Hand-over after the visit to the school-kit customer

They want a radio-controlled tracked tank that children of eight and up build themselves, for classroom and home use on dry indoor floors. They expect 20,000 kits a year. Their 2.4 GHz handset goes in the same box and is not our job. Its receiver on the tank is, with one spare motor output for the child's own additions.

What it must do:
- drive at 0.3 m/s or more on a level floor and turn on the spot, on carpet too
- cross a 10 mm door sill without grounding
- run at 6 V from AA cells that the buyer adds, drawing 6 W on average, for 1.5 hours a set
- survive a blocked track without anything overheating

The built tank must fit a storage bay 190 long, 150 wide and 75 mm high. It may weigh 220 g without cells, because the parcel is priced by weight. It carries nothing but its cells.

The child has one cross-head screwdriver and bare hands: no soldering, and no push above 40 N. Classes will take the kit apart and rebuild it about ten times.

It has to go together with their other kits, which use holes at 5 mm pitch and 2.3 mm tapping screws.

Factory cost for the tank, without handset and cells, should stay under 6 euros.

Our shop is a toy-parts moulder. Our moulds open in one direction only, with no side slides. We have one bench for soldering and packing, so everything else is built by the child.

## Design

## What the floor asks of the drive

With 200 g of tank and 92 g of cells, the weight on the floor is 2.9 N. Turning on the spot is the hard case, because the tracks scrub sideways. With 85 mm of track on the ground, loaded under the wheels at its two ends, and a carpet friction of 1, the scrub moment is 2.9 × 85 / 2 = 123 N mm. Two tracks 110 mm apart resist it with 1.12 N each. I add 0.3 N a track for rolling drag, an estimate still to be measured. At a pitch radius of 18.8 mm each sprocket needs 1.42 × 18.8 = 27 N mm.

Turning on the spot means that the sides run against each other, so each track gets its own motor.

## Gear motors: bought, on top, lying down

A gearbox of our own would need moulds for its housing and gears, for only 40,000 units a year. The 6-euro aim rules that out. The common TT gear motor gives 80 N mm stalled and about 25 N mm running, which a turn slightly exceeds while it lasts.

At 48:1 the shaft turns at 11,000 / 48 = 229 rpm. One turn moves eight links of 14.4 mm, so the unloaded speed is 0.44 m/s. A 120:1 ratio would give 0.18 m/s, too slow.

Hung under the chassis, the 22.4 mm high gearbox would leave under 5 mm above the floor and catch the sill. Stood on end, the unit is 70 mm long and would reach 100 mm, above the 75 mm limit. So it lies lengthwise on top, gearbox forward. That puts the sprocket shaft 20 mm above the wheel axles and gives the track a 31 degree ramp at the front, which the sill needs anyway.

## One perforated plate

The chassis is a single ABS plate, 140 × 85 × 3 mm, with holes at 5 mm pitch. A 1 mm steel plate with the same openings would weigh about 80 g against 32 g, and take the tank to 248 g. The 1.8 mm holes are pilots for the 2.3 mm screws, so the plate needs no nuts. All openings run straight through, as our moulds require.

The two tracks are 21 mm wide and pass the plate's edges with 2 mm to spare, so the tank is 131 mm wide.

## A track without pins

A one-piece rubber belt would be simpler to fit, but it comes in one length and serves no other layout. Separate hinge pins would add 50 pieces to lose. I choose one moulded link, 25 to a track, whose bar snaps into the next link's eyes.

Each eye is split across its width: a bridge covers the bar from the floor side, and further out a loop holds it from the wheel side. Neither overlaps the other in the mould's direction, so no slide is needed. The bar's ends catch by 0.45 mm. The links are polypropylene, which takes the snapping strain. At stall the pull is 80 / 18.8 = 4.3 N a track, about 0.8 MPa of shear in the two 1.8 mm bar ends.

## Wheels that fit the links

Eight links round a wheel form an octagon whose flats lie 17.4 mm from the axis. The rim's radius is 17.3 mm, so the links lie almost on it. Eight ribs enter the slots behind the hinges. The eyes hang inward beside the 14 mm wide rim, with 0.7 mm a side, and guide the track.

Sprockets and wheels share rim, spokes and hub, in ABS, and differ in the boss on the inner side. The sprocket's socket grips the shaft's flats. Its pull acts 18 mm outside the gearbox: 4.3 × 18 = 77 N mm, or about 7 MPa in the flatted acetal shaft.

Sprocket and road wheel stand 39.5 mm apart, which leaves 0.9 mm between their rib tips.

## Axles under the plate

A through axle pressed into both wheels would tie the two sides together and stop the tank turning. Each road wheel and idler therefore has its own 2 mm steel axle, 36 mm long, in two steel brackets. Axle supports moulded on the plate would need slides for their cross holes. At 160,000 brackets a year a progressive die pays.

The idler is the worst loaded: the tight upper run wraps round it and pulls with 2 × 4.26 = 8.5 N. The load acts 11.6 mm outside the middle of the outer bracket's leg, giving 99 N mm, or 126 MPa in the axle. Plain steel, which yields at about 235 MPa, carries that.

The wheel and an HDPE sleeve hold the axle by three narrow flats each. These give way at a hand's force, where a full round press fit would be far stiffer.

## Clamps that also set the slack

Each gear motor stands on the plate under an ABS clamp with four screws. The clamp's feet stay 2.7 mm above the plate, so the screws press on the gearbox. With the screws loose the motor slides, and that sets the track's slack. There is no separate tensioner.

## Cells, receiver and wiring

The cells set the balance. Holder and cells weigh 105 g and sit 64 mm behind the plate's middle. The gear motors weigh 59 g, about 30 mm ahead of it, and the other 128 g lies near 5 mm behind. The centre of mass is (6,720 − 1,770 + 640) / 292 = 19 mm behind the middle, close to the centre of the ground contact at 22.5. With the holder on top of the motors it would move to 15 mm ahead, only 5 mm from the front end of the contact.

The receiver lies between motors and holder under two screws. It has two track bridges and a third for the spare output. The supply socket takes no motor plug. All outputs share one pin-out, so a lead in the wrong socket does no harm. A turn draws an estimated 0.64 A a motor, which a 0.5 A fuse may not hold, so the resettable fuse on each output holds 0.75 A.

That fuse opens at 1.5 A, the stall current on fresh cells, which tired ones don't reach. The controller is therefore to read each output's current over a shunt, and to cut the output for 10 s once it has drawn over 0.75 A for 1 s. It is also to read the supply's voltage over a divider, and to stop the motors for 10 s when that stays under 3.6 V for 1 s. At that voltage a stall still draws 1.5 × 3.6 / 6 = 0.9 A, so one limit or the other catches it. A stalled winding of 6 / 1.5 = 4 ohms then takes 9 W for 1 s in 11, or 0.8 W on average, against 0.64² × 4 = 1.6 W in a turn.

A short between the holder's leads would bypass any fuse on the receiver and could burn a child. The supply's own resettable fuse therefore sits at the holder's minus lug, ahead of the black lead. It holds 1.5 A, above the 1.3 A of a turn, and opens at 3 A. It gets hot when it opens, so it hangs 1 mm off the ABS wall.

Our bench solders the motor leads and covers the joints with hot glue. The child joins pin plugs and leads in push terminals. Spare wire is coiled under one releasable cable tie, clear of the tracks. The holder sits on a hook-and-loop pad, whose halves stay stuck to holder and plate. A plain tie and foam tape would serve only once.

## Order of building

1. Brackets under the plate, receiver on top.
2. Gear motors and clamps, left loose, then the sprockets.
3. Axles into wheels, through the brackets, sleeves on.
4. Tracks snapped into chains, wrapped round and closed.
5. Motors slid forward until the upper run sags 2 to 8 mm, clamps tightened.
6. Pad stuck on, holder pressed onto it, leads plugged in, wires tied.

All 26 screws that the child drives are 2.3 mm, in three lengths. A track opens again at any hinge for service.

## Check against the brief

- **Size:** met. About 169 × 131 × 65 mm over holder, tracks and highest wire, in a bay of 190 × 150 × 75.
- **Mass:** not shown yet. The estimate of 200 g without cells is under a tenth below the 220 g allowed; to be weighed before release.
- **Speed:** met by calculation. At 6 N mm of drag, 0.41 m/s against 0.3; to be tested.
- **Turning on the spot:** 27 N mm against 80 stalled, and an estimated 0.64 A against the 0.75 A that the fuses hold; to be tested on carpet.
- **10 mm sill:** clearance met, with 18.7 mm under the sleeves. The smooth links' grip on the edge is to be tested.
- **6 V:** met with four cells in series.
- **6 W:** about 3.6 W straight and 7.7 W turning, from an estimated 0.3 A a motor at 6 N mm, rising evenly to 1.5 A at 80 (0.64 A at 27), so 5.8 W with the receiver's 0.15 W if half the time is turning. That is too near 6 W to settle on estimates; to be tested.
- **1.5 hours:** missed with alkaline cells. 2 Ah at 1 A gives 2 hours on paper, but at that drain they yield about 1 Ah, so 1 hour; to be tested. Would the customer take 2 Ah rechargeable cells, at 4.8 V and 0.32 m/s? That speed hangs on the estimated drag and must be measured on such cells first.
- **Blocked track:** by calculation the stall cut-off keeps the winding's heat below that of a turn, on tired cells too. The fuses alone may not open on those; to be tested once the controller's software is written.
- **One screwdriver, no soldering:** met, for taking the kit apart too: the cable tie opens by its tongue.
- **40 N push:** the wheel is the stiffest at an estimated 35 N; to be tested.
- **Ten rebuilds:** no piece serves only once. Hook-and-loop stands hundreds of openings against the ten needed, and the cable tie is made to be opened, at slightly more cost than foam tape and a plain tie. The tie, the press fits, snaps and screw threads are to be tested.
- **5 mm pitch and 2.3 mm screws:** met.
- **Handset:** a radio is provided; its link with the 2.4 GHz handset is to be tested.
- **Spare output:** its socket and bridge are there, but a turn's 1.3 A leaves it only 0.2 A of the 1.5 A that the supply's fuse holds. A larger fuse, or a limit set by the controller, must be worked out; it also needs the controller's software.
- **20,000 a year:** met in the choice of moulds and die.
- **Cost:** not costed, so the 6 euros is unproven until parts, moulds and bench work are priced, which must come before release. Bought gear motors, one link for both tracks, and moulds without slides serve it.

Weak spots: there is no switch, so the supply is cut by taking a cell out. That need is missed. A switch that breaks 3 A, a place for it that a finger reaches past the coiled wire, and a way for its leads are still to be worked out, at some cost, and the model that follows doesn't have it. The switch and the stall cut-off hold up the release, as do the weighing and the costing. How hot the fuse at the holder's lug is to the touch once it has opened is to be tested. The holder sticks out some 8 mm behind the tracks and takes the knocks, with only its pad to hold it. This stays open: it needs a guard at the rear of the plate, or proof that holder and pad stand the knocks. Steering, stopping when the signal is lost, and the stall cut-off depend on controller software that is still to be written.

design.py (build123d, millimetres) builds the pieces and their assembly, and ends with product, the parts list, where each made piece names the folder of its shop programs. Its other words: bodies: what moves as one, the first standing still; joins: how the copies of a body hold; joints: a tree, each at 0 in the pose drawn; loops: pins that close a linkage; rolls: how it runs on the floor; cables: drawn only; order: each copy with the way it comes from, and how far; show: about six seconds of the product at work; along: threaded on before the wire is fixed; carries: the load of its use; yearly: how many are made in a year; spec: the ratings, loads, sizes and flows of such a product; drives: what moves each axis. Part 1 of 2:

FILE: design.py
"""Radio-controlled tank kit: one perforated plate, two gear motors and two snap-link tracks. The front is -x, the left side -y."""
import math

from build123d import *


DRAFT = 0.6                                   # degrees, on the deep walls of the mouldings
SLOPE = math.tan(math.radians(DRAFT))
UP = (Align.CENTER, Align.CENTER, Align.MIN)
DOWN = (Align.CENTER, Align.CENTER, Align.MAX)

# Plate
GRID = 5
COLUMNS, ROWS = 28, 17
PLATE_L, PLATE_W, PLATE_T, PLATE_CORNER = COLUMNS * GRID, ROWS * GRID, 3, 1.5
PLATE_HOLE = 1.8                              # pilot for the 2.3 tapping screws
STAR_PITCH, STAR_TIP = 3 * GRID, 1.6
SLOT_X, SLOT_L = 50, 7 * GRID                 # middle and length of the two slots on the centre line
WINDOW, WINDOW_Y, WINDOW_XS = 5.6, 22.5, (-7.5, 7.5, 22.5, 37.5, 52.5)
HATCH_AT, HATCH_L, HATCH_W = (22.5, -14), 14, 8.5

# Track link: the bar lies on the y axis, the eyes along x, the tread looks up
PITCH, LINKS = 14.4, 25                       # pitch of the taut track
LINK_L = 14.3                                 # bar to eyes as moulded: the hinge's play adds the rest
BAR_D, LINK_T = 1.8, 1.8                      # the plate's inner face lies on the hinge line
LINK_NARROW, LINK_WIDE, LINK_OVER_EYES = 15.2, 18, 21
WAIST_FROM, WAIST_TO = 4, 10
FORK_W, RIB_SLOT, SLOT_CORNER = 15.4, 3.6, 0.4            # room between the eyes, and behind the hinge line
EYE_D, EYE_BORE, EYE_TOP, EYE_DROP = 4.6, 2.1, 2, 0.7     # the eye hangs inward, beside the wheels' rims
GUIDE_FROM, GUIDE_FLARE = 1.2, 0.9            # bevel of the eye's inner face, which leads the rim in
CATCH, CATCH_LAND, CATCH_RAMP = 0.45, 0.15, 0.9           # the bar's end behind the loop, and the ramp that it springs over
BAR_L, BAR_LEAD = LINK_WIDE + 2 * CATCH, 0.3
SHUT_OFF = 5                                  # lean of the step from an eye's bridge to its loop
TREAD_HOLE, TREAD_X, TREAD_STEP = 1.7, 5.4, 2.4
LINK_SWING = 120                              # degrees each way that a hinge of the loose chain is free

# Wheels: the axis is z, the outer side looks up
RIBS = 8
RIM_D, RIM_W, WHEEL_WALL = 34.6, 14, 1.2
RIM_DRAFT = 1
RIB_H, RIB_FOOT, RIB_TIP, RIB_BLEND = 2, 2.2, 0.8, 0.9    # the tips stand 0.5 past the track's pitch line
RIB_LEAD, RIB_LEAD_H = 1, 1.5                 # chamfer of a rib's ends, along the axis and down from its tip
FLANGE_D, SPOKE_W, SPOKE_RIB = 29, 3, 1
DISH_D, DISH_DEPTH, DISH_LIP, LIP_ROUND = 15, 2.4, 0.6, 0.4
WALL_BLEND, ROOT_BLEND = WHEEL_WALL / 2, 0.5  # radii of the corners between walls, and at the roots of the spokes' ribs
HUB_D, HUB_BORE, HUB_TOP = 6.6, 4.2, 7.3
RIB_AT_RIM, RIB_AT_HUB, RIB_AT_DISH = 6, 2.6, 0.1         # heights of the spokes' ribs
WHEEL_BOSS_D, WHEEL_BOSS_L = 5, 10.6
WHEEL_GRIP_L, WHEEL_FLOOR = 2, 3              # only a short seat at the bore's floor grips the axle: about 35 N by hand
SPROCKET_BOSS_D, SPROCKET_BOSS_L = 7.8, 17
SPROCKET_GRIP = 0.08                          # the drafted socket grips only the last 4 mm of the flats: about 25 N by hand
LEAD_IN = 0.3

# Axle brackets, axles and sleeves, under the plate
BRACKET_T, BRACKET_W, BRACKET_BEND = 1, 10, 0.6
BRACKET_PAIR, BRACKET_TIP_HOLE = 3.9, 6       # holes, from the heel
BRACKET_END, BRACKET_HOLE, BRACKET_CORNER = 2.2, 2.4, 1
AXLE_D, AXLE_L, AXLE_HOLE = 2, 36, 2.15
SLEEVE_D, SLEEVE_L, END_FLOAT = 5, 5, 1
AXLE_PLAY = 0.04                              # bores of wheel and sleeve clear the axle, and pinch it between three narrow flats
WHEEL_GRIP, SLEEVE_GRIP = 0.05, 0.09          # the wheel's ABS boss bears less of that pinch than the soft sleeve
BRACKET_ROWS = (25, 40)

# Running gear
PITCH_R = PITCH / 2 / math.sin(math.pi / RIBS)
TOP_SAG, FLOOR_SAG = 1.5, 0.35                # the upper run hangs a little, the lower one down to the floor
AXLE_Z = PITCH_R + EYE_TOP + FLOOR_SAG
PLATE_Z = AXLE_Z + BRACKET_TIP_HOLE
DECK = PLATE_Z + PLATE_T
SPROCKET_X, ROAD_X, IDLER_X = -54, -20, 65    # the slack is set by sliding the gear motor in its clamp
TRACK_Y = 55                                  # the eyes pass the plate's edge 2 clear

# TT gear motor, a bought unit: the output shaft lies on z with the sprocket's end up, the motor along x
RATIO, MOTOR_RPM = 48, 11000
STALL_TORQUE, STALL_AMPS, VOLTS = 0.08, 1.5, 6            # the unit's catalogue figures, at its output shaft
BOX_H, BOX_T, BOX_CORNER, BOX_EDGE = 22.4, 18.8, 4, 0.6
BOX_FRONT, BOX_REAR, NECK_END = -11.2, 25.7, 37
NECK_D, NECK_T = 22.3, 17.2
TAB, TAB_T, TAB_HOLE, TAB_X = 5, 2.8, 2.8, -13.8
CROSS_X, CROSS_PITCH, CROSS_HOLE = 19.2, 17.5, 3          # TT mounting holes
BOX_SCREW_X, BOX_SCREW_PITCH, BOX_SCREW_HEAD, BOX_SCREW_SINK = 23, 15.2, 3.1, 1.4
BOX_SCREW_D, BOX_SCREW_L = 1.7, 16
PEG_AT, PEG_HOLE = 8.3, 1.5
HOOK_X, HOOK_L, HOOK_W, HOOK_H = 29.2, 2.4, 4, 0.85
SHAFT_D, SHAFT_FLATS, SHAFT_L, SHAFT_BORE = 5.4, 3.7, 37, 2           # TT output shaft
RUN, COLLAR_D, COLLAR_T = 0.2, 7.2, 2         # play of the shaft, and the collar that keeps it in
MOTOR_Y = sum(BRACKET_ROWS) / 2 - GRID
SHAFT_Z = DECK + BOX_H / 2

# Its 130 motor: the can's face lies on z = 0, the end cap below
CAN_D, CAN_T, CAN_L, CAN_EDGE = 20, 15, 20, 0.6
CAP_L, CAP_BOSS_D, CAP_BOSS_L, CAP_TONGUE_W, CAP_TONGUE_L = 5, 10, 2, 4.5, 2.5
ROTOR_D, ROTOR_TAIL = 2, 1.4
TAG_X, TAG_Z, TAG_W, TAG_T, TAG_L = 6, -21.5, 2, 0.4, 4.5
STRAP_T, STRAP_W, STRAP_EYE_W, STRAP_FROM, STRAP_STEP = 0.8, 8, 11.5, 27, 40
STRAP_WINDOW, STRAP_HOLE, STRAP_BEND = 6, 3.5, 3
STRAP_END = BOX_REAR + CAN_L + CAP_L + CAP_BOSS_L

# Motor clamp: the origin lies on the plate, under the middle of the gearbox
CLAMP_L, CLAMP_TOP, CLAMP_WALL, CLAMP_RIB, CLAMP_W = 15, 2, 1.2, 1.5, 23
CLAMP_GAP, CLAMP_FOOT, CLAMP_OVER_FEET, CLAMP_FLARE = 2.7, 1.6, 30.5, 13
CLAMP_SPAN = 5 * GRID                         # between the screws of the two feet
CLAMP_WAIST, CLAMP_WAIST_L, CLAMP_CENTRE_HOLE = 1.3, 9, 4
CLAMP_SUNK_Y, CLAMP_SUNK_D = 7.6, 3.2
CLAMP_SHUT_OFF = 3.5                          # lean of the edges of the opening between the legs, where the mould's halves meet
CLAMP_BEVEL = (BOX_H - CLAMP_GAP) * (math.tan(math.radians(CLAMP_SHUT_OFF)) - SLOPE)
CLAMP_XS = {-1: -40, 1: -35}                  # the left clamp stands one hole ahead of the right

# Kit screws, PB 2.3
SCREW_D, SCREW_HEAD, SCREW_CLEAR = 2.3, 3.8, 2.5
BRACKET_SCREW, BOARD_SCREW, CLAMP_SCREW = 4, 5, 8         # lengths whose threads take the whole plate

# Holder for four AA cells (IEC R6, 14.5 x 50.5), a bought unit: the origin is the middle of its underside
CELL_D, CELL_PITCH = 14.5, 15.5
HOLDER_L, HOLDER_W, HOLDER_H, HOLDER_CORNER = 58.5, 64, 15, 3
HOLDER_END, HOLDER_SIDE, HOLDER_FLOOR = 2, 1.2, 1.3
WALL_IN, WALL_OUT = HOLDER_L / 2 - HOLDER_END, HOLDER_L / 2
CELL_Z = HOLDER_FLOOR + CELL_D / 2
CELL_YS = [CELL_PITCH * k for k in (1.5, 0.5, -0.5, -1.5)]
MINUS_ENDS = list(zip((1, -1, 1, -1), CELL_YS))            # 1 the rear wall, -1 the front one
PLUS_ENDS = [(-way, y) for way, y in MINUS_ENDS]
RIVETED_ENDS, LINK_ENDS = MINUS_ENDS[:2], MINUS_ENDS[2:]
DIVIDER_T, DIVIDER_H, GUSSET_L, GUSSET_H = 0.9, 5, 9, 13.5
LIP_FROM, LIP_TO, LIP_R, LIP_ANGLE = 8, 25.2, 12, 27      # the largest cell springs a lip out by 0.5 on its way in
FLOOR_HOLE, FLOOR_SINK = 3.2, 5
VENT_W, VENT_H, VENT_OFFSET = 1.2, 6, 5
RIVET_D, RIVET_HOLE, RIVET_BORE = 2, 2.1, 1
RIVET_HEAD, RIVET_FLAT, RIVET_HEAD_H = 4.4, 1.8, 0.6      # the head is a cone of 25 degrees, which a cell's pip slides up
RIVET_GRIP, RIVET_SET_D, RIVET_SET_H = 1.3, 3.4, 0.3      # the set ends lie 0.4 under the outer face
SPRING_WIRE, SPRING_FOOT_D, SPRING_TIP_D, SPRING_L, SPRING_TURNS = 0.6, 8.4, 6, 12, 4
WIRE_EYE_R = RIVET_HOLE / 2 + SPRING_WIRE / 2 + 0.05
WELL_D, GROOVE_W, BRIDGE_DROP = 4, 1, 5.5     # each conductor lies sunk in a recess of its own
LUG_T, LUG_W, LUG_L, LUG_TIP, LUG_HOLE = 0.3, 4.4, 6, 3.2, 1
FUSE_L, FUSE_W, FUSE_T = 12, 5, 1.2
FUSE_X, FUSE_Z, FUSE_TAIL = 15, -2.3, 24.5    # in its lug's frame: the body hangs 1 off the wall, as it gets hot when it opens
TAPE_L, TAPE_W, TAPE_T = 32, 24, 2            # hook-and-loop pad under the holder, closed
HOLDER_X = 64
HOLDER_Z = DECK + TAPE_T
TAPE_X = HOLDER_X - 10.5

# Receiver: the origin is midway between its screws, on its underside
BOARD_AT, BOARD_SPAN = (15, -5), 7 * GRID
BOARD_L, BOARD_NEAR, BOARD_FAR, BOARD_T, BOARD_CORNER = 40, -19, 24, 1.2, 1
SOCKET_WALL, SOCKET_FLOOR, POLE_PITCH = 0.6, 1.8, 2
SOCKET, PLUG = (8, 5, 6.6), (4.7, 3.6, 6.85)              # the outputs: JST PH, 2 A
SUPPLY_SOCKET, SUPPLY_PLUG = (8, 6.85, 8.5), (5.4, 4.8, 8.6)          # the inlet: Molex CLIK-Mate 2.0, 3 A, which no motor's plug fits
SOCKETS = {"J1": (-11.5, 6.6, 90), "J2": (-9, -12.5, 0), "J3": (1, -12.5, 0), "J4": (11, -12.5, 0)}   # supply, outputs 1 to 3
PLUGGED = ("J1", "J3", "J4")                  # output 1 is spare

# CH-2 push terminals: wires enter along y, the levers look up
TERMINAL_L, TERMINAL_PITCH, POLE_W, POLE_H, TERMINAL_H = 20, 9.7, 7.4, 7.5, 12.5
ENTRY, ENTRY_Z, JAW_L = 4.2, 4, 16
LEVER_W, LEVER_T, LEVER_POST_Y, LEVER_POST_L = 6, 1.3, 6.1, 5.2
MOUTH, POST_SLIT, POST_POCKET = 5.2, 0.4, 2.6
PIN_PLUG, PIN_PLUG_L, PIN_PLUG_PIN, PIN_PLUG_D = 2.54, 14, 6, 0.64
WIRE_D = 1.4
GLUE_L, GLUE_H = 7, 4.2                       # bead of hot glue over each tag
TIE_BORE, TIE_T, TIE_W, TIE_HEAD, TIE_TONGUE = 8, 0.8, 2.4, 4.4, 3


def polar(radius, degrees):
    return radius * math.cos(math.radians(degrees)), radius * math.sin(math.radians(degrees))


def across(y):
    """The plane square to y at that place; its sketch axes are x and z, and it looks toward -y."""
    return Plane.XZ.offset(-y)


def flatted(d, t):
    with BuildSketch(mode=Mode.PRIVATE) as section:
        Circle(d / 2)
        Rectangle(d, t, mode=Mode.INTERSECT)
    return section.sketch


# ---------------------------------------------------------------- chassis

def plate_pattern():
    """Places of the round holes and of the star holes."""
    def free(x, y):
        slot = y == 0 and abs(abs(x) - SLOT_X) <= SLOT_L / 2
        window = x in WINDOW_XS and abs(y - WINDOW_Y) < GRID
        hatch = abs(x - HATCH_AT[0]) < HATCH_L / 2 and abs(y - HATCH_AT[1]) < (HATCH_W + GRID) / 2
        return not (slot or window or hatch)

    def lattice(pitch, nx, ny):
        return [((i - (nx - 1) / 2) * pitch, (j - (ny - 1) / 2) * pitch) for i in range(nx) for j in range(ny)]

    stars = lattice(STAR_PITCH, 10, 5) + lattice(STAR_PITCH, 9, 6)
    return [p for p in lattice(GRID, COLUMNS, ROWS) if p not in stars and free(*p)], [p for p in stars if free(*p)]


def make_plate():
    rounds, stars = plate_pattern()
    with BuildSketch() as blank:
        RectangleRounded(PLATE_L, PLATE_W, PLATE_CORNER)
        with Locations((-SLOT_X, 0), (SLOT_X, 0)):
            SlotCenterToCenter(SLOT_L, PLATE_HOLE, mode=Mode.SUBTRACT)
        with Locations(*[(x, WINDOW_Y) for x in WINDOW_XS]):
            Rectangle(WINDOW, WINDOW, mode=Mode.SUBTRACT)
        with Locations(HATCH_AT):
            Rectangle(HATCH_L, HATCH_W, mode=Mode.SUBTRACT)
    star = [Vector(polar(PLATE_HOLE / 2 if k % 2 else STAR_TIP, 45 * k)) for k in range(8)]
    holes = [Wire.make_circle(PLATE_HOLE / 2, Plane((x, y, 0))) for x, y in rounds] + [Wire.make_polygon([p + Vector(at) for p in star]) for at in stars]
    with BuildPart() as plate:
        extrude(Face(blank.face().outer_wire(), [*blank.face().inner_wires(), *holes]), amount=PLATE_T, dir=(0, 0, 1), clean=False)
    return plate.part


def bracket_leg():
    """Outline of one leg beyond the bend, measured from the heel along x."""
    root, shoulder, half = BRACKET_T + BRACKET_BEND, BRACKET_PAIR + 1.4, BRACKET_W / 2
    return [(root, -half), (shoulder, -half), (BRACKET_TIP_HOLE + BRACKET_END, -1.4), (BRACKET_TIP_HOLE + BRACKET_END, 1.4), (shoulder, half), (root, half)]


def make_bracket():
    """The heel lies on the y axis; the foot runs along x on z = 0, the leg stands up."""
    root = BRACKET_T + BRACKET_BEND
    with BuildSketch() as leg:
        Polygon(*bracket_leg(), align=None)
        fillet(leg.vertices().filter_by(lambda v: v.X > 2 * root), BRACKET_CORNER)
    with BuildPart() as bracket:
        extrude(leg.sketch, amount=BRACKET_T, dir=(0, 0, 1))
        extrude(Plane((0, 0, 0), (0, 0, 1), (1, 0, 0)) * leg.sketch, amount=BRACKET_T, dir=(1, 0, 0))
        with BuildSketch(Plane.XZ):
            with Locations((root, root)):
                Circle(root)
                Circle(BRACKET_BEND, mode=Mode.SUBTRACT)
            Rectangle(root, root, align=(Align.MIN, Align.MIN), mode=Mode.INTERSECT)
        extrude(amount=BRACKET_W / 2, both=True)
        with Locations((BRACKET_PAIR, -GRID / 2), (BRACKET_PAIR, GRID / 2)):
            Hole(BRACKET_HOLE / 2, BRACKET_T)
        with Locations(Location((0, 0, BRACKET_TIP_HOLE), (0, 90, 0))):
            Hole(AXLE_HOLE / 2, BRACKET_T)
    return bracket.part


def make_pin(d, length):
    """ISO 2338 pin."""
    with BuildPart() as pin:
        Cylinder(d / 2, length, align=UP)
        chamfer(pin.edges().filter_by(GeomType.CIRCLE), d / 10)
    return pin.part


def axle_seat(grip):
    """A bore with three flats, which give at a hand's force"""
    with BuildSketch(mode=Mode.PRIVATE) as seat:
        Circle((AXLE_D + AXLE_PLAY) / 2)
        RegularPolygon((AXLE_D - grip) / 2, 3, major_radius=False, mode=Mode.INTERSECT)
    return seat.sketch


def make_sleeve():
    """It goes on by thumb, with about 20 N."""
    r, bore, seat = SLEEVE_D / 2, (AXLE_D + AXLE_PLAY) / 2, axle_seat(SLEEVE_GRIP)
    with BuildPart() as sleeve:
        with BuildSketch(Plane.XZ):
            Polygon((bore + LEAD_IN, 0), (r - SLOPE * SLEEVE_L / 2, 0), (r, SLEEVE_L / 2), (r - SLOPE * SLEEVE_L / 2, SLEEVE_L),
                    (bore + LEAD_IN, SLEEVE_L), (bore - LEAD_IN, SLEEVE_L - 2 * LEAD_IN), (bore - LEAD_IN, 2 * LEAD_IN), align=None)
        revolve(axis=Axis.Z)
        extrude(seat, amount=SLEEVE_L, mode=Mode.SUBTRACT)
    return sleeve.part


def make_screw(d, length, head):
    """Blunt pan-head tapping screw with a cross recess."""
    height, point = 0.6 * d + 0.1, 0.15 * d
    with BuildPart() as screw:
        with BuildSketch(Plane.XZ):
            with BuildLine():
                Polyline((0, height), (0, -length), (d / 2 - point, -length), (d / 2, point - length), (d / 2, 0), (head / 2, 0), (head / 2, height / 3))
                TangentArc((head / 2, height / 3), (head / 2 - height * 2 / 3, height), tangent=(0, 1))
                Line((head / 2 - height * 2 / 3, height), (0, height))
            make_face()
        revolve(axis=Axis.Z)
        for plane in (Plane.XZ, Plane.YZ):
            with BuildSketch(plane):
                Polygon((-0.33 * head, height), (-0.1 * head, height / 4), (0.1 * head, height / 4), (0.33 * head, height), align=None)
            extrude(amount=d / 10, both=True, mode=Mode.SUBTRACT)
    return screw.part


def make_clamp():
    top, foot = BOX_H + CLAMP_TOP, CLAMP_GAP + CLAMP_FOOT
    inner = BOX_T / 2
    lean = lambda z: SLOPE * (BOX_H - z)
    with BuildPart() as clamp:
        with BuildSketch(Plane.YZ):                                   # saddle with its flared edge ribs
            with BuildLine():
                Polyline((CLAMP_W / 2 + lean(CLAMP_FLARE), CLAMP_FLARE), (CLAMP_W / 2 + lean(top), top), (0, top), (0, BOX_H), (inner, BOX_H),
                         (inner + lean(CLAMP_GAP), CLAMP_GAP), (CLAMP_OVER_FEET / 2, CLAMP_GAP), (CLAMP_OVER_FEET / 2, foot))
                RadiusArc((CLAMP_OVER_FEET / 2, foot), (CLAMP_W / 2 + lean(CLAMP_FLARE), CLAMP_FLARE), 2 * CLAMP_FLARE)
            make_face()
            mirror(about=Plane.YZ)
        extrude(amount=CLAMP_L, both=True)
        with BuildSketch(Plane.XY.offset(CLAMP_GAP)):                 # drafted ends
            Rectangle(CLAMP_L, 2 * CLAMP_OVER_FEET)
        extrude(amount=top, taper=DRAFT, mode=Mode.INTERSECT)
        for end, side in ((1, 1), (1, -1), (-1, 1), (-1, -1)):        # a bevel on each inner edge of the legs runs out under the top
            with BuildSketch(Plane.XY.offset(CLAMP_GAP), mode=Mode.PRIVATE) as bevel:
                with Locations((end * CLAMP_L / 2, side * (inner + lean(CLAMP_GAP)))):
                    RegularPolygon(CLAMP_BEVEL, 4)
            loft([bevel.sketch, Vertex(end * (CLAMP_L / 2 - lean(CLAMP_GAP)), side * inner, BOX_H)], ruled=True, mode=Mode.SUBTRACT)
        with BuildSketch(Plane.XY.offset(foot)):                      # pockets over the feet
            with GridLocations(0, 2 * (inner + CLAMP_WALL + lean(foot) + GRID), 1, 2):
                Rectangle(CLAMP_L - 2 * CLAMP_RIB, 2 * GRID)
        extrude(amount=top, taper=-DRAFT, mode=Mode.SUBTRACT)
        waist = (CLAMP_WAIST_L ** 2 / 4 + CLAMP_WAIST ** 2) / (2 * CLAMP_WAIST)
        with Locations(Plane.XY.offset(top)):
            with GridLocations(CLAMP_L + 2 * (waist - CLAMP_WAIST), 0, 2, 1):
                Hole(waist, CLAMP_TOP)
            Hole(CLAMP_CENTRE_HOLE / 2, CLAMP_TOP)
            with GridLocations(GRID, 2 * GRID, 3, 2):
                Hole(PLATE_HOLE / 2 - 0.1, CLAMP_TOP)
            with GridLocations(GRID, 2 * CLAMP_SUNK_Y, 2, 2):
                CounterBoreHole(PLATE_HOLE / 2, CLAMP_SUNK_D / 2, CLAMP_TOP / 2, CLAMP_TOP)
        with Locations(Plane.XY.offset(foot)):
            with GridLocations(GRID, CLAMP_SPAN, 2, 2):
                Hole(SCREW_CLEAR / 2, CLAMP_FOOT)
                Cone(SCREW_HEAD / 2, SCREW_HEAD / 2 + SLOPE * top, top, align=UP, mode=Mode.SUBTRACT)   # way for the screws' heads
    return clamp.part


# ---------------------------------------------------------------- running gear

def eye_channel(side, way):
    """The room for the bar in one eye: under the bridge (way -1, open inward) or in the loop (way 1, open to the tread)."""
    y, floor, low = side * LINK_WIDE / 2, -EYE_BORE / 2, -EYE_D / 2 - EYE_DROP
    with BuildPart(mode=Mode.PRIVATE) as channel:
        with BuildSketch(across(y)):
            with Locations((LINK_L, 0)):
                Circle(EYE_BORE / 2)
            with Locations((LINK_L, way * EYE_D * 0.4)):
                Rectangle(EYE_BORE, EYE_D * 0.8)
        extrude(amount=LINK_OVER_EYES / 2 - FORK_W / 2, both=True)
        step = Plane((0, y, floor), z_dir=(0, *polar(1, 90 - side * (90 - SHUT_OFF))))
        split(bisect_by=step, keep=Keep.TOP if way > 0 else Keep.BOTTOM)
        if way < 0:
            with BuildSketch(Plane.YZ.offset(LINK_L)):                # ramp that leads the bar's end past the loop
                Polygon(*[(y, floor - CATCH_LAND), (y, low), (y + side * CATCH_RAMP, low)][::side], align=None)
            extrude(amount=EYE_BORE / 2, both=True)
    return channel.part


def make_link():
    nose, eye = LINK_T - BAR_D / 2, EYE_D / 2
    channels = [eye_channel(side, way) for side in (-1, 1) for way in (-1, 1)]
    with BuildPart() as link:
        with BuildSketch() as outline:                                # waisted plate with its fork
            with BuildLine():
                Polyline((WAIST_FROM, LINK_NARROW / 2), (nose, LINK_NARROW / 2), (nose, 0), (LINK_L - RIB_SLOT, 0), (LINK_L - RIB_SLOT, FORK_W / 2),
                         (LINK_L, FORK_W / 2), (LINK_L, LINK_WIDE / 2), (WAIST_TO, LINK_WIDE / 2))
                Spline((WAIST_FROM, LINK_NARROW / 2), (WAIST_TO, LINK_WIDE / 2), tangents=((1, 0), (1, 0)))
            make_face()
            mirror(about=Plane.XZ)
            fillet(outline.vertices().group_by(Axis.X)[-2], SLOT_CORNER)
        extrude(amount=LINK_T, dir=(0, 0, 1))
        with BuildSketch(Plane.XZ):                                   # rounded nose over the bar
            with Locations((nose, 0)):
                Circle(LINK_T)
                Rectangle(LINK_T, LINK_T, align=(Align.MAX, Align.MIN), mode=Mode.INTERSECT)
        extrude(amount=LINK_NARROW / 2, both=True)
        with BuildSketch(Plane.XZ):                                   # bar
            Circle(BAR_D / 2)
        extrude(amount=BAR_L / 2, both=True)
        with BuildSketch(Plane.YZ):                                   # its ends are sloped toward the tread, and square where the loops hold them
            for side in (-1, 1):
                y = side * BAR_L / 2
                Polygon(*[(y, BAR_LEAD), (y, BAR_D / 2), (y - side * BAR_LEAD, BAR_D / 2)][::side], align=None)
        extrude(amount=BAR_D / 2, both=True, mode=Mode.SUBTRACT)
        with BuildSketch(across(LINK_OVER_EYES / 2), across(-FORK_W / 2)):
            with BuildLine():
                horn = EYE_BORE / 2 + 0.6
                ThreePointArc((LINK_L - eye, -EYE_DROP), (LINK_L, -EYE_DROP - eye), (LINK_L + eye, -EYE_DROP))
                for way in (-1, 1):
                    Line((LINK_L + way * eye, -EYE_DROP), (LINK_L + way * eye, 0))
                    TangentArc((LINK_L + way * eye, 0), (LINK_L + way * horn, EYE_TOP), tangent=(0, 1))
                Line((LINK_L - horn, EYE_TOP), (LINK_L + horn, EYE_TOP))
            make_face()
        extrude(amount=(LINK_OVER_EYES - FORK_W) / 2, dir=(0, -1, 0))
        add(channels, mode=Mode.SUBTRACT)
        with BuildSketch(Plane.YZ.offset(LINK_L)):                    # the fork opens toward the wheels
            y, low = FORK_W / 2, -EYE_DROP - eye
            Polygon((-y - GUIDE_FLARE, low), (y + GUIDE_FLARE, low), (y, -GUIDE_FROM), (-y, -GUIDE_FROM), align=None)
        extrude(amount=EYE_D, both=True, mode=Mode.SUBTRACT)
        with Locations((TREAD_X, 0, 0)):                              # seven holes, 2-3-2
            with GridLocations(0, 2 * TREAD_STEP, 1, 3):
                Hole(TREAD_HOLE / 2, EYE_D)
            with GridLocations(2 * TREAD_STEP, 2 * TREAD_STEP, 2, 2):
                Hole(TREAD_HOLE / 2, EYE_D)
    return link.part


def spoked_wheel(boss_d, boss_l):
    """Rim, ribs, spokes, dish and hub that sprocket and wheel share; the inner boss is still solid."""
    r, half, wall, dish = RIM_D / 2, RIM_W / 2, WHEEL_WALL, DISH_D / 2
    lean, floor = half * math.tan(math.radians(RIM_DRAFT)), -DISH_DEPTH - WHEEL_WALL
    outline = [(0, -boss_l), (boss_d / 2 - SLOPE * boss_l, -boss_l), (boss_d / 2, floor, WALL_BLEND), (dish - 0.2, floor, WALL_BLEND + wall), (dish, -wall, WALL_BLEND),
               (r - wall - lean, -wall, WALL_BLEND), (r - wall, -half), (r - lean, -half), (r, 0), (r - lean, half), (r - wall, half), (r - wall - lean, 0, WALL_BLEND),
               (dish + DISH_LIP / 2, 0, WALL_BLEND), (dish - DISH_LIP / 2, DISH_LIP, LIP_ROUND), (dish - wall + 0.2, DISH_LIP, LIP_ROUND),
               (dish - wall, -DISH_DEPTH, WALL_BLEND), (HUB_D / 2 + SLOPE * (HUB_TOP + DISH_DEPTH), -DISH_DEPTH, WALL_BLEND),
               (HUB_D / 2, HUB_TOP), (HUB_BORE / 2, HUB_TOP), (HUB_BORE / 2 - SLOPE * HUB_TOP, floor + wall + 0.4, WALL_BLEND), (0, floor + wall + 0.4)]
    with BuildPart() as wheel:
        with BuildSketch(Plane.XZ) as profile:                        # a corner's third figure is its radius
            Polygon(*[corner[:2] for corner in outline], align=None)
            for x, z, radius in (corner for corner in outline if len(corner) == 3):
                fillet(profile.vertices().sort_by_distance((x, z, 0))[0], radius)
        revolve(axis=Axis.Z)
        for start, inner, high in ((0, HUB_D / 2 - 0.5, RIB_AT_HUB), (360 / RIBS, dish - wall / 2, RIB_AT_DISH)):   # four spoke ribs reach the hub, four the dish
            with BuildPart(mode=Mode.PRIVATE) as blade:
                with BuildSketch(Plane.YZ):
                    Polygon((-SPOKE_RIB / 2 - lean, floor + wall / 2), (SPOKE_RIB / 2 + lean, floor + wall / 2), (SPOKE_RIB / 2 - lean / 2, half), (lean / 2 - SPOKE_RIB / 2, half), align=None)
                extrude(amount=r)
                with BuildSketch(Plane.XZ):
                    heel = [(inner, -wall / 2)] if start else [(inner, floor + wall / 2), (dish - wall, floor + wall / 2), (dish - wall / 2, -wall / 2)]
                    Polygon(*heel, (r - wall / 2, -wall / 2), (r - wall / 2, RIB_AT_RIM), (inner, high), align=None)
                extrude(amount=SPOKE_W, both=True, mode=Mode.INTERSECT)
            with PolarLocations(0, RIBS // 2, start):
                add(blade.part)
            flanks = wheel.faces().filter_by(GeomType.PLANE).filter_by(lambda f: abs(f.normal_at().Z) < 0.1).edges()
            fillet([root for root in wheel.edges(Select.NEW) if root in flanks], ROOT_BLEND)
        with BuildSketch() as windows:                                # windows between the spokes
            Circle(FLANGE_D / 2)
            Circle(dish + WALL_BLEND, mode=Mode.SUBTRACT)
            with PolarLocations(r / 2, RIBS):
                Rectangle(r, SPOKE_W, mode=Mode.SUBTRACT)
            fillet(windows.vertices(), WALL_BLEND)
        extrude(amount=-wall, mode=Mode.SUBTRACT)
        with BuildPart(mode=Mode.PRIVATE) as rib:                     # driving ribs across the rim, chamfered at both ends
            foot, sunk, tip = r - wall / 2, r - 0.25, r + RIB_H
            with BuildSketch() as section:
                edge = [(foot, RIB_FOOT), (sunk, RIB_FOOT), (sunk, RIB_TIP / 2 + (RIB_FOOT - RIB_TIP) / 2 * (tip - sunk) / RIB_H), (tip, RIB_TIP / 2)]
                Polygon(*[(x, -y) for x, y in edge], *edge[::-1], align=None)
                fillet(section.vertices().group_by(Axis.X)[1].sort_by(Axis.Y)[1:3], RIB_BLEND)
            extrude(amount=half, both=True, taper=DRAFT)
            with BuildSketch(Plane.XZ):
                Polygon((foot, -half), (tip - RIB_LEAD_H, -half), (tip, RIB_LEAD - half), (tip, half - RIB_LEAD), (tip - RIB_LEAD_H, half), (foot, half), align=None)
            extrude(amount=2 * RIB_FOOT, both=True, mode=Mode.INTERSECT)
        with PolarLocations(0, RIBS):
            add(rib.part)
    return wheel.part


def make_wheel():
    blank, seat = spoked_wheel(WHEEL_BOSS_D, WHEEL_BOSS_L), axle_seat(WHEEL_GRIP)
    with BuildPart() as wheel:
        add(blank)
        with BuildSketch(Plane.XZ):                                   # blind bore: it guides the axle into its seat
            guide, step = AXLE_D / 2 + AXLE_PLAY, -WHEEL_FLOOR - WHEEL_GRIP_L
            Polygon((0, -WHEEL_BOSS_L), (guide + LEAD_IN, -WHEEL_BOSS_L), (guide, LEAD_IN - WHEEL_BOSS_L), (guide, step - LEAD_IN),
                    (guide - LEAD_IN / 2, step), (0, step), align=None)
        revolve(axis=Axis.Z, mode=Mode.SUBTRACT)
        extrude(Pos(0, 0, step - LEAD_IN) * seat, amount=WHEEL_GRIP_L + LEAD_IN, mode=Mode.SUBTRACT)
    return wheel.part


def make_sprocket():
    blank = spoked_wheel(SPROCKET_BOSS_D, SPROCKET_BOSS_L)
    with BuildPart() as sprocket:
        add(blank)
        depth = SPROCKET_BOSS_L - (TRACK_Y - MOTOR_Y - SHAFT_L / 2)
        opening = 2 * SLOPE * depth
        socket = flatted(SHAFT_D + opening, SHAFT_FLATS - SPROCKET_GRIP + opening)   # for the TT shaft, 5.4 with flats of 3.7, which stops on its floor
        extrude(Pos(0, 0, -SPROCKET_BOSS_L) * socket, amount=depth, taper=DRAFT, mode=Mode.SUBTRACT)
        chamfer(sprocket.faces().sort_by(Axis.Z)[0].inner_wires()[0].edges(), LEAD_IN)
        with BuildSketch(Plane.XY.offset(-SPROCKET_BOSS_L)):          # cored out behind the shaft's end
            Circle(SHAFT_FLATS / 2 - 0.2)
        extrude(amount=SPROCKET_BOSS_L - DISH_DEPTH - WHEEL_WALL, taper=DRAFT, mode=Mode.SUBTRACT)
    return sprocket.part


# ---------------------------------------------------------------- gear motor: its gears, armature and brushes stay undrawn

def gearbox_half():
    """One half of the housing, standing on the seam, before its screw holes."""
    top = BOX_T / 2
    with BuildPart() as half:
        with BuildSketch() as outline:
            with Locations(((BOX_FRONT + BOX_REAR) / 2, 0)):
                Rectangle(BOX_REAR - BOX_FRONT, BOX_H)
            fillet(outline.vertices().group_by(Axis.X)[0], BOX_CORNER)
        extrude(amount=top, taper=DRAFT)
        fillet(half.edges().group_by(Axis.Z)[-1].sort_by(Axis.X)[:-1], BOX_EDGE)
        with BuildSketch(Plane.YZ.offset(BOX_REAR - 1)):              # neck round the motor
            Circle(NECK_D / 2)
            Rectangle(NECK_D, NECK_T / 2, align=(Align.CENTER, Align.MIN), mode=Mode.INTERSECT)
        extrude(amount=NECK_END - BOX_REAR + 1)
        extrude(Plane.YZ.offset(BOX_REAR) * flatted(CAN_D + 0.1, CAN_T + 0.1), amount=CAN_L, dir=(1, 0, 0), mode=Mode.SUBTRACT)
        with BuildSketch() as tab:
            with Locations((BOX_FRONT, 0)):
                Rectangle(2 * TAB, TAB)
            fillet(tab.vertices().group_by(Axis.X)[0], 0.8)
            with Locations((TAB_X, 0)):
                Circle(TAB_HOLE / 2, mode=Mode.SUBTRACT)
        extrude(amount=TAB_T / 2)
        with BuildSketch(Plane.XZ):                                   # ramped hook for the strap
            Polygon((HOOK_X, NECK_T / 2), (HOOK_X + HOOK_L, NECK_T / 2), (HOOK_X + 0.8, NECK_T / 2 + HOOK_H), (HOOK_X, NECK_T / 2 + HOOK_H), align=None)
        extrude(amount=HOOK_W / 2, both=True)
        with Locations((HOOK_X + HOOK_L + 1.5, 0, NECK_T / 2)):
            Box(2, HOOK_W, NECK_T - CAN_T + 0.5, mode=Mode.SUBTRACT)
        with Locations(Location((0, 0, 0), (180, 0, 0))):
            CounterBoreHole((SHAFT_D + RUN) / 2, COLLAR_D / 2 + RUN, COLLAR_T / 2 + RUN, top)
        with Locations(Plane.XY.offset(top)):
            with Locations((CROSS_X, -CROSS_PITCH / 2), (CROSS_X, CROSS_PITCH / 2)):
                Hole(CROSS_HOLE / 2, top)
            with Locations((-PEG_AT, -PEG_AT), (-PEG_AT, PEG_AT)):    # the locating pegs' bosses are cored from outside
                Hole(PEG_HOLE / 2, top / 2)
    return half.part


def make_gearbox_outer():
    blank = gearbox_half()
    with BuildPart() as half:
        add(blank)
        with Locations(*[(BOX_SCREW_X, s * BOX_SCREW_PITCH / 2, BOX_T / 2) for s in (-1, 1)]):
            CounterBoreHole(BOX_SCREW_D / 2 + 0.1, BOX_SCREW_HEAD / 2 + 0.2, BOX_SCREW_SINK, BOX_T / 2)
    return half.part


def make_gearbox_inner():
    blank = gearbox_half()
    with BuildPart() as half:
        add(blank)
        with Locations(*[(BOX_SCREW_X, s * BOX_SCREW_PITCH / 2, BOX_T / 2) for s in (-1, 1)]):
            Hole(BOX_SCREW_D / 2, BOX_T / 2)
    return half.part


def make_output_shaft():
    with BuildPart() as shaft:
        Cylinder(SHAFT_D / 2, SHAFT_L)
        chamfer(shaft.edges().filter_by(GeomType.CIRCLE), LEAD_IN)
        Cylinder(COLLAR_D / 2, COLLAR_T)
        with BuildSketch(Plane.XY.offset(SHAFT_L / 2), Plane.YX.offset(SHAFT_L / 2).rotated((0, 0, 90))):   # two flats on each end
            with GridLocations(0, SHAFT_FLATS + SHAFT_D, 1, 2):
                Rectangle(SHAFT_D, SHAFT_D)
        extrude(amount=(BOX_T - SHAFT_L) / 2 + RUN, mode=Mode.SUBTRACT)
        with Locations((0, 0, SHAFT_L / 2), Location((0, 0, -SHAFT_L / 2), (180, 0, 0))):
            Hole(SHAFT_BORE / 2, SHAFT_FLATS)
    return shaft.part


def make_motor_can():
    with BuildPart() as can:
        extrude(flatted(CAN_D, CAN_T), amount=CAN_L, dir=(0, 0, -1))
        fillet(can.edges().group_by(Axis.Z)[-1], CAN_EDGE)
        with BuildSketch(Plane.XY.offset(-CAN_L)):                    # notches for the end cap's tongues
            Rectangle(CAN_D, CAP_TONGUE_W)
            Circle(CAN_D / 2 - 2, mode=Mode.SUBTRACT)
        extrude(amount=CAP_TONGUE_L, mode=Mode.SUBTRACT)
        with Locations((0, 0, -CAN_L)):                               # the rotor's tail
            Cylinder(ROTOR_D / 2, CAP_L + CAP_BOSS_L + ROTOR_TAIL, align=DOWN)
        chamfer(can.edges().group_by(Axis.Z)[0], 0.2)
    return can.part


def make_motor_cap():
    back = -CAN_L - CAP_L
    with BuildPart() as cap:
        extrude(Pos(0, 0, -CAN_L) * flatted(CAN_D, CAN_T), amount=CAP_L, dir=(0, 0, -1))
        fillet(cap.edges().group_by(Axis.Z)[0], 1.5)
        with BuildSketch(Plane.XY.offset(-CAN_L)):                    # tongues in the can's notches
            Circle(CAN_D / 2)
            Circle(CAN_D / 2 - 2, mode=Mode.SUBTRACT)
            Rectangle(CAN_D, CAP_TONGUE_W, mode=Mode.INTERSECT)
        extrude(amount=CAP_TONGUE_L)
        with Locations(*[(s * CAN_D / 2, 0, -CAN_L - 0.5) for s in (-1, 1)]):   # a flute along each tongue
            Box(1.4, CAP_TONGUE_W / 2, CAP_L + 1, mode=Mode.SUBTRACT)
        with Locations((0, 0, back)):
            Cylinder(CAP_BOSS_D / 2, CAP_BOSS_L, align=DOWN)
        with Locations((0, 0, -CAN_L)):
            Hole(ROTOR_D / 2 + 0.02, CAN_L)
        with Locations(*[(s * TAG_X, -CAN_T / 2, TAG_Z) for s in (-1, 1)]):
            Box(TAG_T, TAG_L, TAG_W, mode=Mode.SUBTRACT)
    return cap.part


def make_motor_tag():
    with BuildPart() as tag:
        with BuildSketch(Plane.YZ):
            Rectangle(TAG_L, TAG_W)
            with Locations((-TAG_L / 2, 0)):
                Circle(TAG_W / 2)
                Circle(TAG_W / 4, mode=Mode.SUBTRACT)
        extrude(amount=TAG_T / 2, both=True)
    return tag.part


def make_glue_bead():
    """Hot glue over a tag and its soldered wire, about the tag's middle."""
    width = 2 * (TAG_X - STRAP_W / 2 - 0.25)
    with BuildPart() as bead:
        with BuildSketch(Plane.XZ):
            Ellipse(width / 2, GLUE_L / 2)
        extrude(amount=GLUE_H)
        fillet(bead.edges().group_by(Axis.Y)[0], 0.8)
        add(make_motor_tag(), mode=Mode.SUBTRACT)
        with Locations((0, -TAG_L / 2, -TAG_W / 2)):
            Cylinder(WIRE_D / 2 + 0.1, GLUE_L, align=DOWN, mode=Mode.SUBTRACT)
    return bead.part


def strap_inside(grown=0.0):
    """The room inside the strap, seen from its edge; grown by its thickness, its outside."""
    seat = NECK_T / 2 + 0.02
    leg = [(STRAP_FROM, seat + grown), (NECK_END, seat + grown), (STRAP_END + grown, CAN_T / 2 + 0.1 + grown)]
    with BuildSketch(Plane.XZ, mode=Mode.PRIVATE) as room:
        Polygon(*[(x, -z) for x, z in leg], *leg[::-1], align=None)
        fillet(room.vertices().group_by(Axis.X)[-1], STRAP_BEND + grown)
    return room.sketch


def make_strap():
    """In the gear motor's frame."""
    band = strap_inside(STRAP_T) - strap_inside()
    with BuildPart() as strap:
        extrude(band, amount=STRAP_EYE_W, both=True)
        with BuildSketch():
            edge = [(STRAP_FROM, STRAP_EYE_W / 2), (STRAP_STEP - 2, STRAP_EYE_W / 2), (STRAP_STEP, STRAP_W / 2), (STRAP_END + 1, STRAP_W / 2)]
            plan = Polygon(*[(x, -y) for x, y in edge], *edge[::-1], align=None)
            fillet(plan.vertices().group_by(Axis.X)[0], 1.5)
            with Locations((HOOK_X + STRAP_WINDOW / 2, 0)):
                RectangleRounded(STRAP_WINDOW, STRAP_WINDOW + 0.5, 0.6, mode=Mode.SUBTRACT)
        extrude(amount=BOX_T, both=True, mode=Mode.INTERSECT)
        with Locations(Location((STRAP_END, 0, 0), (0, 90, 0))):
            Hole(STRAP_HOLE / 2, 2 * STRAP_T)
    return strap.part


# ---------------------------------------------------------------- cell holder, with its contacts

def end_wall(way, y, depth):
    """A plane on the rivet line of the rear (way 1) or front wall, depth from the holder's middle, looking inward with y up."""
    return Plane((way * depth, y, CELL_Z), (0, -way, 0), (-way, 0, 0))


def bridge_path():
    """From one outer rivet down, across under the inner ones, and up to the other."""
    x = CELL_YS[0]
    with BuildLine(mode=Mode.PRIVATE) as path:
        FilletPolyline((-x, -WIRE_EYE_R), (-x, -BRIDGE_DROP), (x, -BRIDGE_DROP), (x, -WIRE_EYE_R), radius=1.5)
    return path.line


def make_holder():
    inner_y = HOLDER_W / 2 - HOLDER_SIDE
    sunk = HOLDER_END - RIVET_GRIP
    with BuildPart() as holder:
        Box(HOLDER_L, HOLDER_W, HOLDER_H, align=UP)
        fillet(holder.edges().group_by(Axis.Z)[-1].filter_by(Axis.X), HOLDER_CORNER)
        with Locations((0, 0, HOLDER_FLOOR)):
            Box(2 * WALL_IN, 2 * inner_y, HOLDER_H, align=UP, mode=Mode.SUBTRACT)
        with Locations((0, 0, CELL_Z)):                               # the sides end at the cells' axis
            Box(2 * WALL_IN, HOLDER_W, HOLDER_H, align=UP, mode=Mode.SUBTRACT)
        with BuildPart():                                             # four lips curve in over the outer cells
            with BuildSketch(Plane.YZ):
                with BuildLine():
                    centre = (inner_y - LIP_R, CELL_Z)
                    arcs = [CenterArc(centre, radius, 0, LIP_ANGLE) for radius in (LIP_R, LIP_R + HOLDER_SIDE)]
                    for end in (0, 1):
                        Line(arcs[0] @ end, arcs[1] @ end)
                make_face()
            extrude(amount=LIP_TO, dir=(1, 0, 0))
            with BuildSketch(Plane.XZ) as face:
                Polygon((LIP_FROM, CELL_Z), (LIP_TO, CELL_Z), (LIP_TO - 0.4, HOLDER_H - 0.6), (LIP_FROM + 0.4, HOLDER_H - 0.6), align=None)
                fillet(face.vertices().group_by(Axis.Y)[-1], 1.2)
            extrude(amount=HOLDER_W, both=True, mode=Mode.INTERSECT)
            mirror(about=Plane.YZ)
            mirror(about=Plane.XZ)
        with BuildSketch(*[across(k * CELL_PITCH) for k in (-1, 0, 1)]):      # low dividers that rise to the end walls
            Polygon((-WALL_IN, HOLDER_FLOOR), (WALL_IN, HOLDER_FLOOR), (WALL_IN, GUSSET_H), (WALL_IN - GUSSET_L, DIVIDER_H),
                    (GUSSET_L - WALL_IN, DIVIDER_H), (-WALL_IN, GUSSET_H), align=None)
        extrude(amount=DIVIDER_T / 2, both=True)
        with BuildSketch(Plane.YZ):                                   # cradles beside the outer cells
            for side in (-1, 1):
                Polygon(*[(side * (CELL_YS[0] + y), HOLDER_FLOOR + z) for y, z in ((2.8, 0), (4.1, 0), (4.1, 1.2))][::side], align=None)
        extrude(amount=WALL_IN, both=True)
        with Locations(*[(0, y, HOLDER_FLOOR) for y in CELL_YS]):
            CounterSinkHole(FLOOR_HOLE / 2, FLOOR_SINK / 2, HOLDER_FLOOR, 100)
        walls = [end_wall(way, 0, WALL_OUT) for way in (1, -1)]
        with BuildSketch(*walls):                                     # four rivet holes and three slots in each end wall
            with GridLocations(CELL_PITCH, 0, 4, 1):
                Circle(RIVET_HOLE / 2)
            with Locations(*[(y - VENT_OFFSET, 0) for y in CELL_YS[:3]]):
                Rectangle(VENT_W, VENT_H)
        extrude(amount=HOLDER_END, mode=Mode.SUBTRACT)
        with BuildSketch(*walls):                                     # wells for the rivets' set ends
            with GridLocations(CELL_PITCH, 0, 4, 1):
                Circle(WELL_D / 2)
        extrude(amount=sunk, mode=Mode.SUBTRACT)
        with BuildSketch(walls[0]):                                   # groove for the bridge
            trace(bridge_path(), GROOVE_W)
            with GridLocations(2 * CELL_YS[0], 0, 2, 1):
                Circle(WELL_D / 2)
        extrude(amount=sunk + SPRING_WIRE, mode=Mode.SUBTRACT)
        with BuildSketch(walls[1]):                                   # pockets for the lugs and their solder
            with Locations(*[(y - LUG_L / 2, 0) for y in CELL_YS[:2]]):
                RectangleRounded(LUG_L + LUG_W + 0.4, LUG_W + 0.4, 0.6)
        extrude(amount=sunk + LUG_T, mode=Mode.SUBTRACT)
        with BuildSketch(*[end_wall(way, y, WALL_IN).rotated((90 + 90 * way, 0, 0)) for way, y in LINK_ENDS]):   # grooves for the links' tails
            Polygon((0, SPRING_FOOT_D / 2 + GROOVE_W / 2), (0, SPRING_FOOT_D / 2 - GROOVE_W), (CELL_PITCH, WIRE_EYE_R - GROOVE_W), (CELL_PITCH, WIRE_EYE_R + GROOVE_W / 2), align=None)
            with Locations((CELL_PITCH, 0)):
                Circle(WELL_D / 2 - 0.1)
        extrude(amount=-SPRING_WIRE, mode=Mode.SUBTRACT)
    return holder.part


def coiled(foot):
    """Conical spring, standing on z = 0; its wire begins with the points of foot, and comes into the coil at the top, turning to the left."""
    wide, tip, wire, count = SPRING_FOOT_D / 2, SPRING_TIP_D / 2, SPRING_WIRE / 2, 8 * SPRING_TURNS
    cone = [(wide + (tip - wide) * k / count, wire + (SPRING_L - SPRING_WIRE) * max(0, (k - 1) / (count - 1))) for k in range(count + 1)]
    closed = [(tip - 0.1 * k, SPRING_L - wire) for k in range(1, 5)]
    with BuildPart() as spring:
        with BuildLine() as path:
            line = Spline(*foot, *[(*polar(r, 90 + 45 * k), z) for k, (r, z) in enumerate(cone + closed)])
        with BuildSketch(Plane(line @ 0, z_dir=line % 0)):
            Circle(wire)
        sweep(path=path.line)
    return spring.part


def make_cell_spring():
    """Its wide end spirals in to an eye for the rivet."""
    return coiled([(*polar(WIRE_EYE_R + (SPRING_FOOT_D / 2 - WIRE_EYE_R) * max(0, k - 6) / 10, 90 + 45 * k), SPRING_WIRE / 2) for k in range(16)])


def make_cell_link():
    """A spring whose tail runs inside the end wall to an eye under the next cell's plus rivet."""
    wire, rise = SPRING_WIRE / 2, SPRING_FOOT_D / 2 - WIRE_EYE_R
    eye = [Vector(CELL_PITCH, 0, -wire) + Vector(*polar(WIRE_EYE_R, 45 * k)) for k in range(-4, 3)]
    tail = [(CELL_PITCH * (1 - k / 8), WIRE_EYE_R + rise * k / 8, wire * max(-1, min(1, k - 6))) for k in range(1, 8)]
    return coiled(eye + tail)


def make_rivet(grip):
    """Hollow brass contact rivet as set, from z = 0 to -grip."""
    bore, end = RIVET_BORE / 2, -grip - RIVET_SET_H
    with BuildPart() as rivet:
        with BuildSketch(Plane.XZ) as section:
            Polygon((bore, RIVET_HEAD_H), (bore, end), (RIVET_SET_D / 2, end), (RIVET_SET_D / 2, -grip), (RIVET_D / 2, -grip), (RIVET_D / 2, 0),
                    (RIVET_HEAD / 2, 0), (RIVET_FLAT / 2, RIVET_HEAD_H), align=None)
            fillet(section.vertices().group_by(Axis.Y)[-1].sort_by(Axis.X)[-1], 1)
        revolve(axis=Axis.Z)
    return rivet.part

def make_cell_bridge():
    """Wire between the two outer cells, with an eye under each rivet"""
    path = bridge_path()
    with BuildPart() as bridge:
        with BuildSketch(Plane((-CELL_YS[0], -WIRE_EYE_R, 0), z_dir=(0, -1, 0))):
            Circle(SPRING_WIRE / 2 - 0.01)
        sweep(path=path)
        with GridLocations(2 * CELL_YS[0], 0, 2, 1):
            Torus(WIRE_EYE_R, SPRING_WIRE / 2)
    return bridge.part


def make_solder_lug():
    y = LUG_W / 2
    with BuildPart() as lug:
        with BuildSketch() as flat:
            Polygon((-y, -y), (y, -y), (LUG_L, -LUG_TIP / 2), (LUG_L, LUG_TIP / 2), (y, y), (-y, y), align=None)
            fillet(flat.vertices(), 0.5)
            Circle(RIVET_HOLE / 2, mode=Mode.SUBTRACT)
            with Locations((LUG_L - 1.7 * LUG_HOLE, 0)):
                Circle(LUG_HOLE / 2, mode=Mode.SUBTRACT)
        extrude(amount=LUG_T, dir=(0, 0, 1))
    return lug.part


def make_lug_fuse():
    """Resettable strap fuse in its lug's frame: one lead lies on the lug, the other takes the wire."""
    with BuildPart() as strip:
        with BuildSketch(Plane.XZ):
            Polygon((2.5, -0.2), (4.9, -0.2), (7.8, FUSE_Z - 0.1), (FUSE_TAIL, FUSE_Z - 0.1),
                    (FUSE_TAIL, FUSE_Z + 0.1), (7.9, FUSE_Z + 0.1), (5, 0), (2.5, 0), align=None)
        extrude(amount=1.5, both=True)
        with Locations((FUSE_X, 0, FUSE_Z)):
            Box(FUSE_L, FUSE_W, FUSE_T)
    return strip.part


def make_tape():
    with BuildPart() as tape:
        with BuildSketch():
            RectangleRounded(TAPE_L, TAPE_W, 1)
        extrude(amount=TAPE_T)
    return tape.part


# ---------------------------------------------------------------- receiver and wiring

def make_receiver():
    with BuildPart() as board:
        with BuildSketch():
            with Locations((0, (BOARD_NEAR + BOARD_FAR) / 2)):
                RectangleRounded(BOARD_L, BOARD_FAR - BOARD_NEAR, BOARD_CORNER)
            with GridLocations(BOARD_SPAN, 0, 2, 1):
                Circle(SCREW_CLEAR / 2, mode=Mode.SUBTRACT)
        extrude(amount=BOARD_T)
    return board.part


def make_socket(size, plug):
    """Two-pole header for that plug, top entry."""
    _, width, height = size
    with BuildPart() as socket:
        Box(*size, align=UP)
        with Locations((0, 0, SOCKET_FLOOR)):
            Box(plug[0] + 0.1, plug[1] + 0.1, height, align=UP, mode=Mode.SUBTRACT)
        with Locations((0, -width / 2, SOCKET_FLOOR + 1)):            # keyway
            Box(2.2, 4 * SOCKET_WALL, height, align=UP, mode=Mode.SUBTRACT)
        with GridLocations(POLE_PITCH, 0, 2, 1):
            Cylinder(0.3, height - 1, align=UP)
    return socket.part


def make_plug(size):
    length, width, height = size
    with BuildPart() as plug:
        Box(*size, align=UP)
        with Locations((0, 0, height)):                               # flange to pull it by
            Box(length + 1.1, width + 0.9, 0.8, align=DOWN)
        with Locations((0, -width / 2, 1.2)):                         # key
            Box(2, 1.2, height - 2, align=UP)
        with Locations(Plane.XY.offset(height)):
            with GridLocations(POLE_PITCH, 0, 2, 1):
                CounterBoreHole(0.28, WIRE_D / 2 + 0.1, 2, height)
    return plug.part


def make_terminal():
    with BuildPart() as pole:
        Box(POLE_W, TERMINAL_L, POLE_H, align=UP)
        with Locations((0, 0, ENTRY_Z)):
            Box(ENTRY, TERMINAL_L, ENTRY, mode=Mode.SUBTRACT)
        with BuildPart():                                             # the two levers: one bowed strip with a pad at each end
            with BuildSketch(Plane.YZ):
                with BuildLine():
                    y, low = TERMINAL_L / 2, POLE_H + 2
                    ThreePointArc((-y, TERMINAL_H), (0, low + LEVER_T), (y, TERMINAL_H))
                    ThreePointArc((-y, TERMINAL_H - LEVER_T), (0, low), (y, TERMINAL_H - LEVER_T))
                    Line((-y, TERMINAL_H), (-y, TERMINAL_H - LEVER_T))
                    Line((y, TERMINAL_H), (y, TERMINAL_H - LEVER_T))
                make_face()
            extrude(amount=LEVER_W, both=True)
            with BuildSketch():
                Rectangle(LEVER_W - 1.4, TERMINAL_L / 2)
                with GridLocations(0, TERMINAL_L - 8.2, 1, 2):
                    Ellipse(LEVER_W / 2 + 0.3, 4)
            extrude(amount=TERMINAL_H, mode=Mode.INTERSECT)
        with Locations((0, 0, POLE_H)):
            Box(LEVER_W - 1.6, 3, 2.6, align=UP)
            with GridLocations(0, 2 * LEVER_POST_Y, 1, 2):            # each lever's post passes a window in the roof
                Box(ENTRY, LEVER_POST_L, 3.3, align=UP)
                with GridLocations(ENTRY + POST_SLIT, 0, 2, 1):
                    Box(POST_SLIT, LEVER_POST_L, 0.8, align=DOWN, mode=Mode.SUBTRACT)
        with GridLocations(0, TERMINAL_L, 1, 2):                      # wide mouths, and the posts cored from the ends
            with Locations((0, 0, ENTRY_Z)):
                Box(MOUTH, TERMINAL_L - JAW_L, MOUTH, mode=Mode.SUBTRACT)
            with Locations((0, 0, POLE_H + 0.3)):
                Box(POST_POCKET, 1.5 * LEVER_POST_L, POST_POCKET - 0.4, align=UP, mode=Mode.SUBTRACT)
    with BuildPart() as terminal:
        Box(TERMINAL_PITCH - POLE_W + 1, 7, POLE_H - 2, align=UP)
        Hole(1)
        with GridLocations(TERMINAL_PITCH, 0, 2, 1):
            add(pole.part)
    return terminal.part


def make_terminal_jaw():
    """The spring cage of one pole, about its own middle"""
    with BuildPart() as jaw:
        Box(ENTRY, JAW_L, ENTRY)
        with Locations(Location((0, JAW_L / 2, 0), (-90, 0, 0))):
            Hole(PIN_PLUG_D / 2, PIN_PLUG_PIN + 1)
        with Locations(Location((0, -JAW_L / 2, 0), (90, 0, 0))):
            Hole(PIN_PLUG_D / 2, PIN_PLUG_PIN + 1)
    return jaw.part


def make_pin_plug():
    """Single-pole pin plug; the pin points to -z."""
    with BuildPart() as plug:
        Box(PIN_PLUG, PIN_PLUG, PIN_PLUG_L, align=UP)
        Cylinder(PIN_PLUG_D / 2, PIN_PLUG_PIN, align=DOWN)
        with Locations((0, PIN_PLUG / 2, PIN_PLUG_L / 3)):
            Box(1.2, 0.8, 3, mode=Mode.SUBTRACT)
        with Locations((0, 0, PIN_PLUG_L)):
            Hole(WIRE_D / 2 + 0.1, 2)
    return plug.part


def make_cable_tie():
    with BuildPart() as tie:
        Cylinder(TIE_BORE / 2 + TIE_T, TIE_W)
        with Locations((TIE_BORE / 2 + TIE_HEAD / 2 - 0.3, 0, 0)):
            Box(TIE_HEAD - 0.8, TIE_HEAD, TIE_HEAD)
        chamfer(tie.edges().group_by(Axis.X)[-1], 0.6)
        with Locations((TIE_BORE / 2 + TIE_HEAD / 2, -(TIE_HEAD + TIE_TONGUE) / 2, 0)):   # tongue that opens the tie by hand
            Box(0.8, TIE_TONGUE + 0.4, TIE_W)
        Hole(TIE_BORE / 2, TIE_HEAD)
    return tie.part


# ---------------------------------------------------------------- places

SIDES = {"left": -1, "right": 1}
CENTRE = {"sprocket": Vector(SPROCKET_X, SHAFT_Z), "idler": Vector(IDLER_X, AXLE_Z), "road wheel": Vector(ROAD_X, AXLE_Z)}
FIRST_HINGE = {-1: 103, 1: 97}                # degrees round the sprocket, from the rear over the top
WHEEL_TURN = {(-1, "sprocket"): 70, (-1, "road wheel"): 75, (-1, "idler"): 35, (1, "sprocket"): 20, (1, "road wheel"): 75, (1, "idler"): 70}


def track_point(s, start):
    """The point s along the track's pitch line, in (x, z), going rearward over the top from the angle start on the sprocket."""
    centres, angle, k = list(CENTRE.values()), start, 0
    while True:
        here, run = centres[k % 3], centres[(k + 1) % 3] - centres[k % 3]
        leave = math.degrees(math.atan2(run.Y, run.X)) + 90
        arc = math.radians((angle - leave) % 360) * PITCH_R
        if s <= arc:
            return here + Vector(*polar(PITCH_R, angle - math.degrees(s / PITCH_R)))
        if s <= arc + run.length:
            u = (s - arc) / run.length
            sag = (-4 * TOP_SAG * u * (1 - u), FLOOR_SAG * min(1, 5.5 * u * (1 - u)), 0)[k % 3]
            return here + Vector(*polar(PITCH_R + sag, leave)) + run.normalized() * (s - arc)
        s, angle, k = s - arc - run.length, leave, k + 1


def track_hinges(side):
    """The hinges of one track in the order of its links, the first again at the end. The track is taut: each bar bears on the far side of its eyes."""
    span = PITCH
    for _ in range(6):
        s, points = 0, [track_point(0, FIRST_HINGE[side])]
        for _ in range(LINKS):
            s += span
            for _ in range(6):
                s += span - (track_point(s, FIRST_HINGE[side]) - points[-1]).length
            points.append(track_point(s, FIRST_HINGE[side]))
        span += (points[0].X - points[-1].X) / LINKS
    return points if side < 0 else points[::-1]


HINGES = {side: track_hinges(side) for side in SIDES.values()}


def link_places(side):
    """The two tracks are laid on opposite ways round."""
    runs = [(bar, (eye - bar).normalized()) for bar, eye in zip(HINGES[side], HINGES[side][1:])]
    return [Plane((bar.X, side * TRACK_Y, bar.Y), (way.X, 0, way.Y), (side * way.Y, 0, -side * way.X)).location for bar, way in runs]


def wheel_angle(side, name):
    """Angle about the wheel's own axis that puts a rib in the slot behind the nearest hinge."""
    slots = [eye + (bar - eye).normalized() * (RIB_SLOT + BAR_D / 2) / 2 - CENTRE[name] for bar, eye in zip(HINGES[side], HINGES[side][1:])]
    slot = min(slots, key=lambda v: v.length)
    angle, step = math.degrees(math.atan2(slot.Y, slot.X)), 360 / RIBS
    return -side * (angle + step * round((WHEEL_TURN[side, name] - angle) / step))


def outward(x, y, z, side):
    """A frame with its z axis pointing out to that side and its x axis to the rear."""
    return Location((x, side * y, z), (-side * 90, 0, 0))


def wheel_place(side, name):
    return outward(CENTRE[name].X, TRACK_Y, CENTRE[name].Y, side) * Rot(0, 0, wheel_angle(side, name))


GEARBOX = {side: outward(SPROCKET_X, MOTOR_Y, SHAFT_Z, side) for side in SIDES.values()}
MOTOR = {side: GEARBOX[side] * Plane((BOX_REAR, 0, 0), (0, -1, 0), (-1, 0, 0)).location for side in SIDES.values()}
FLIP = Rot(180, 0, 0)
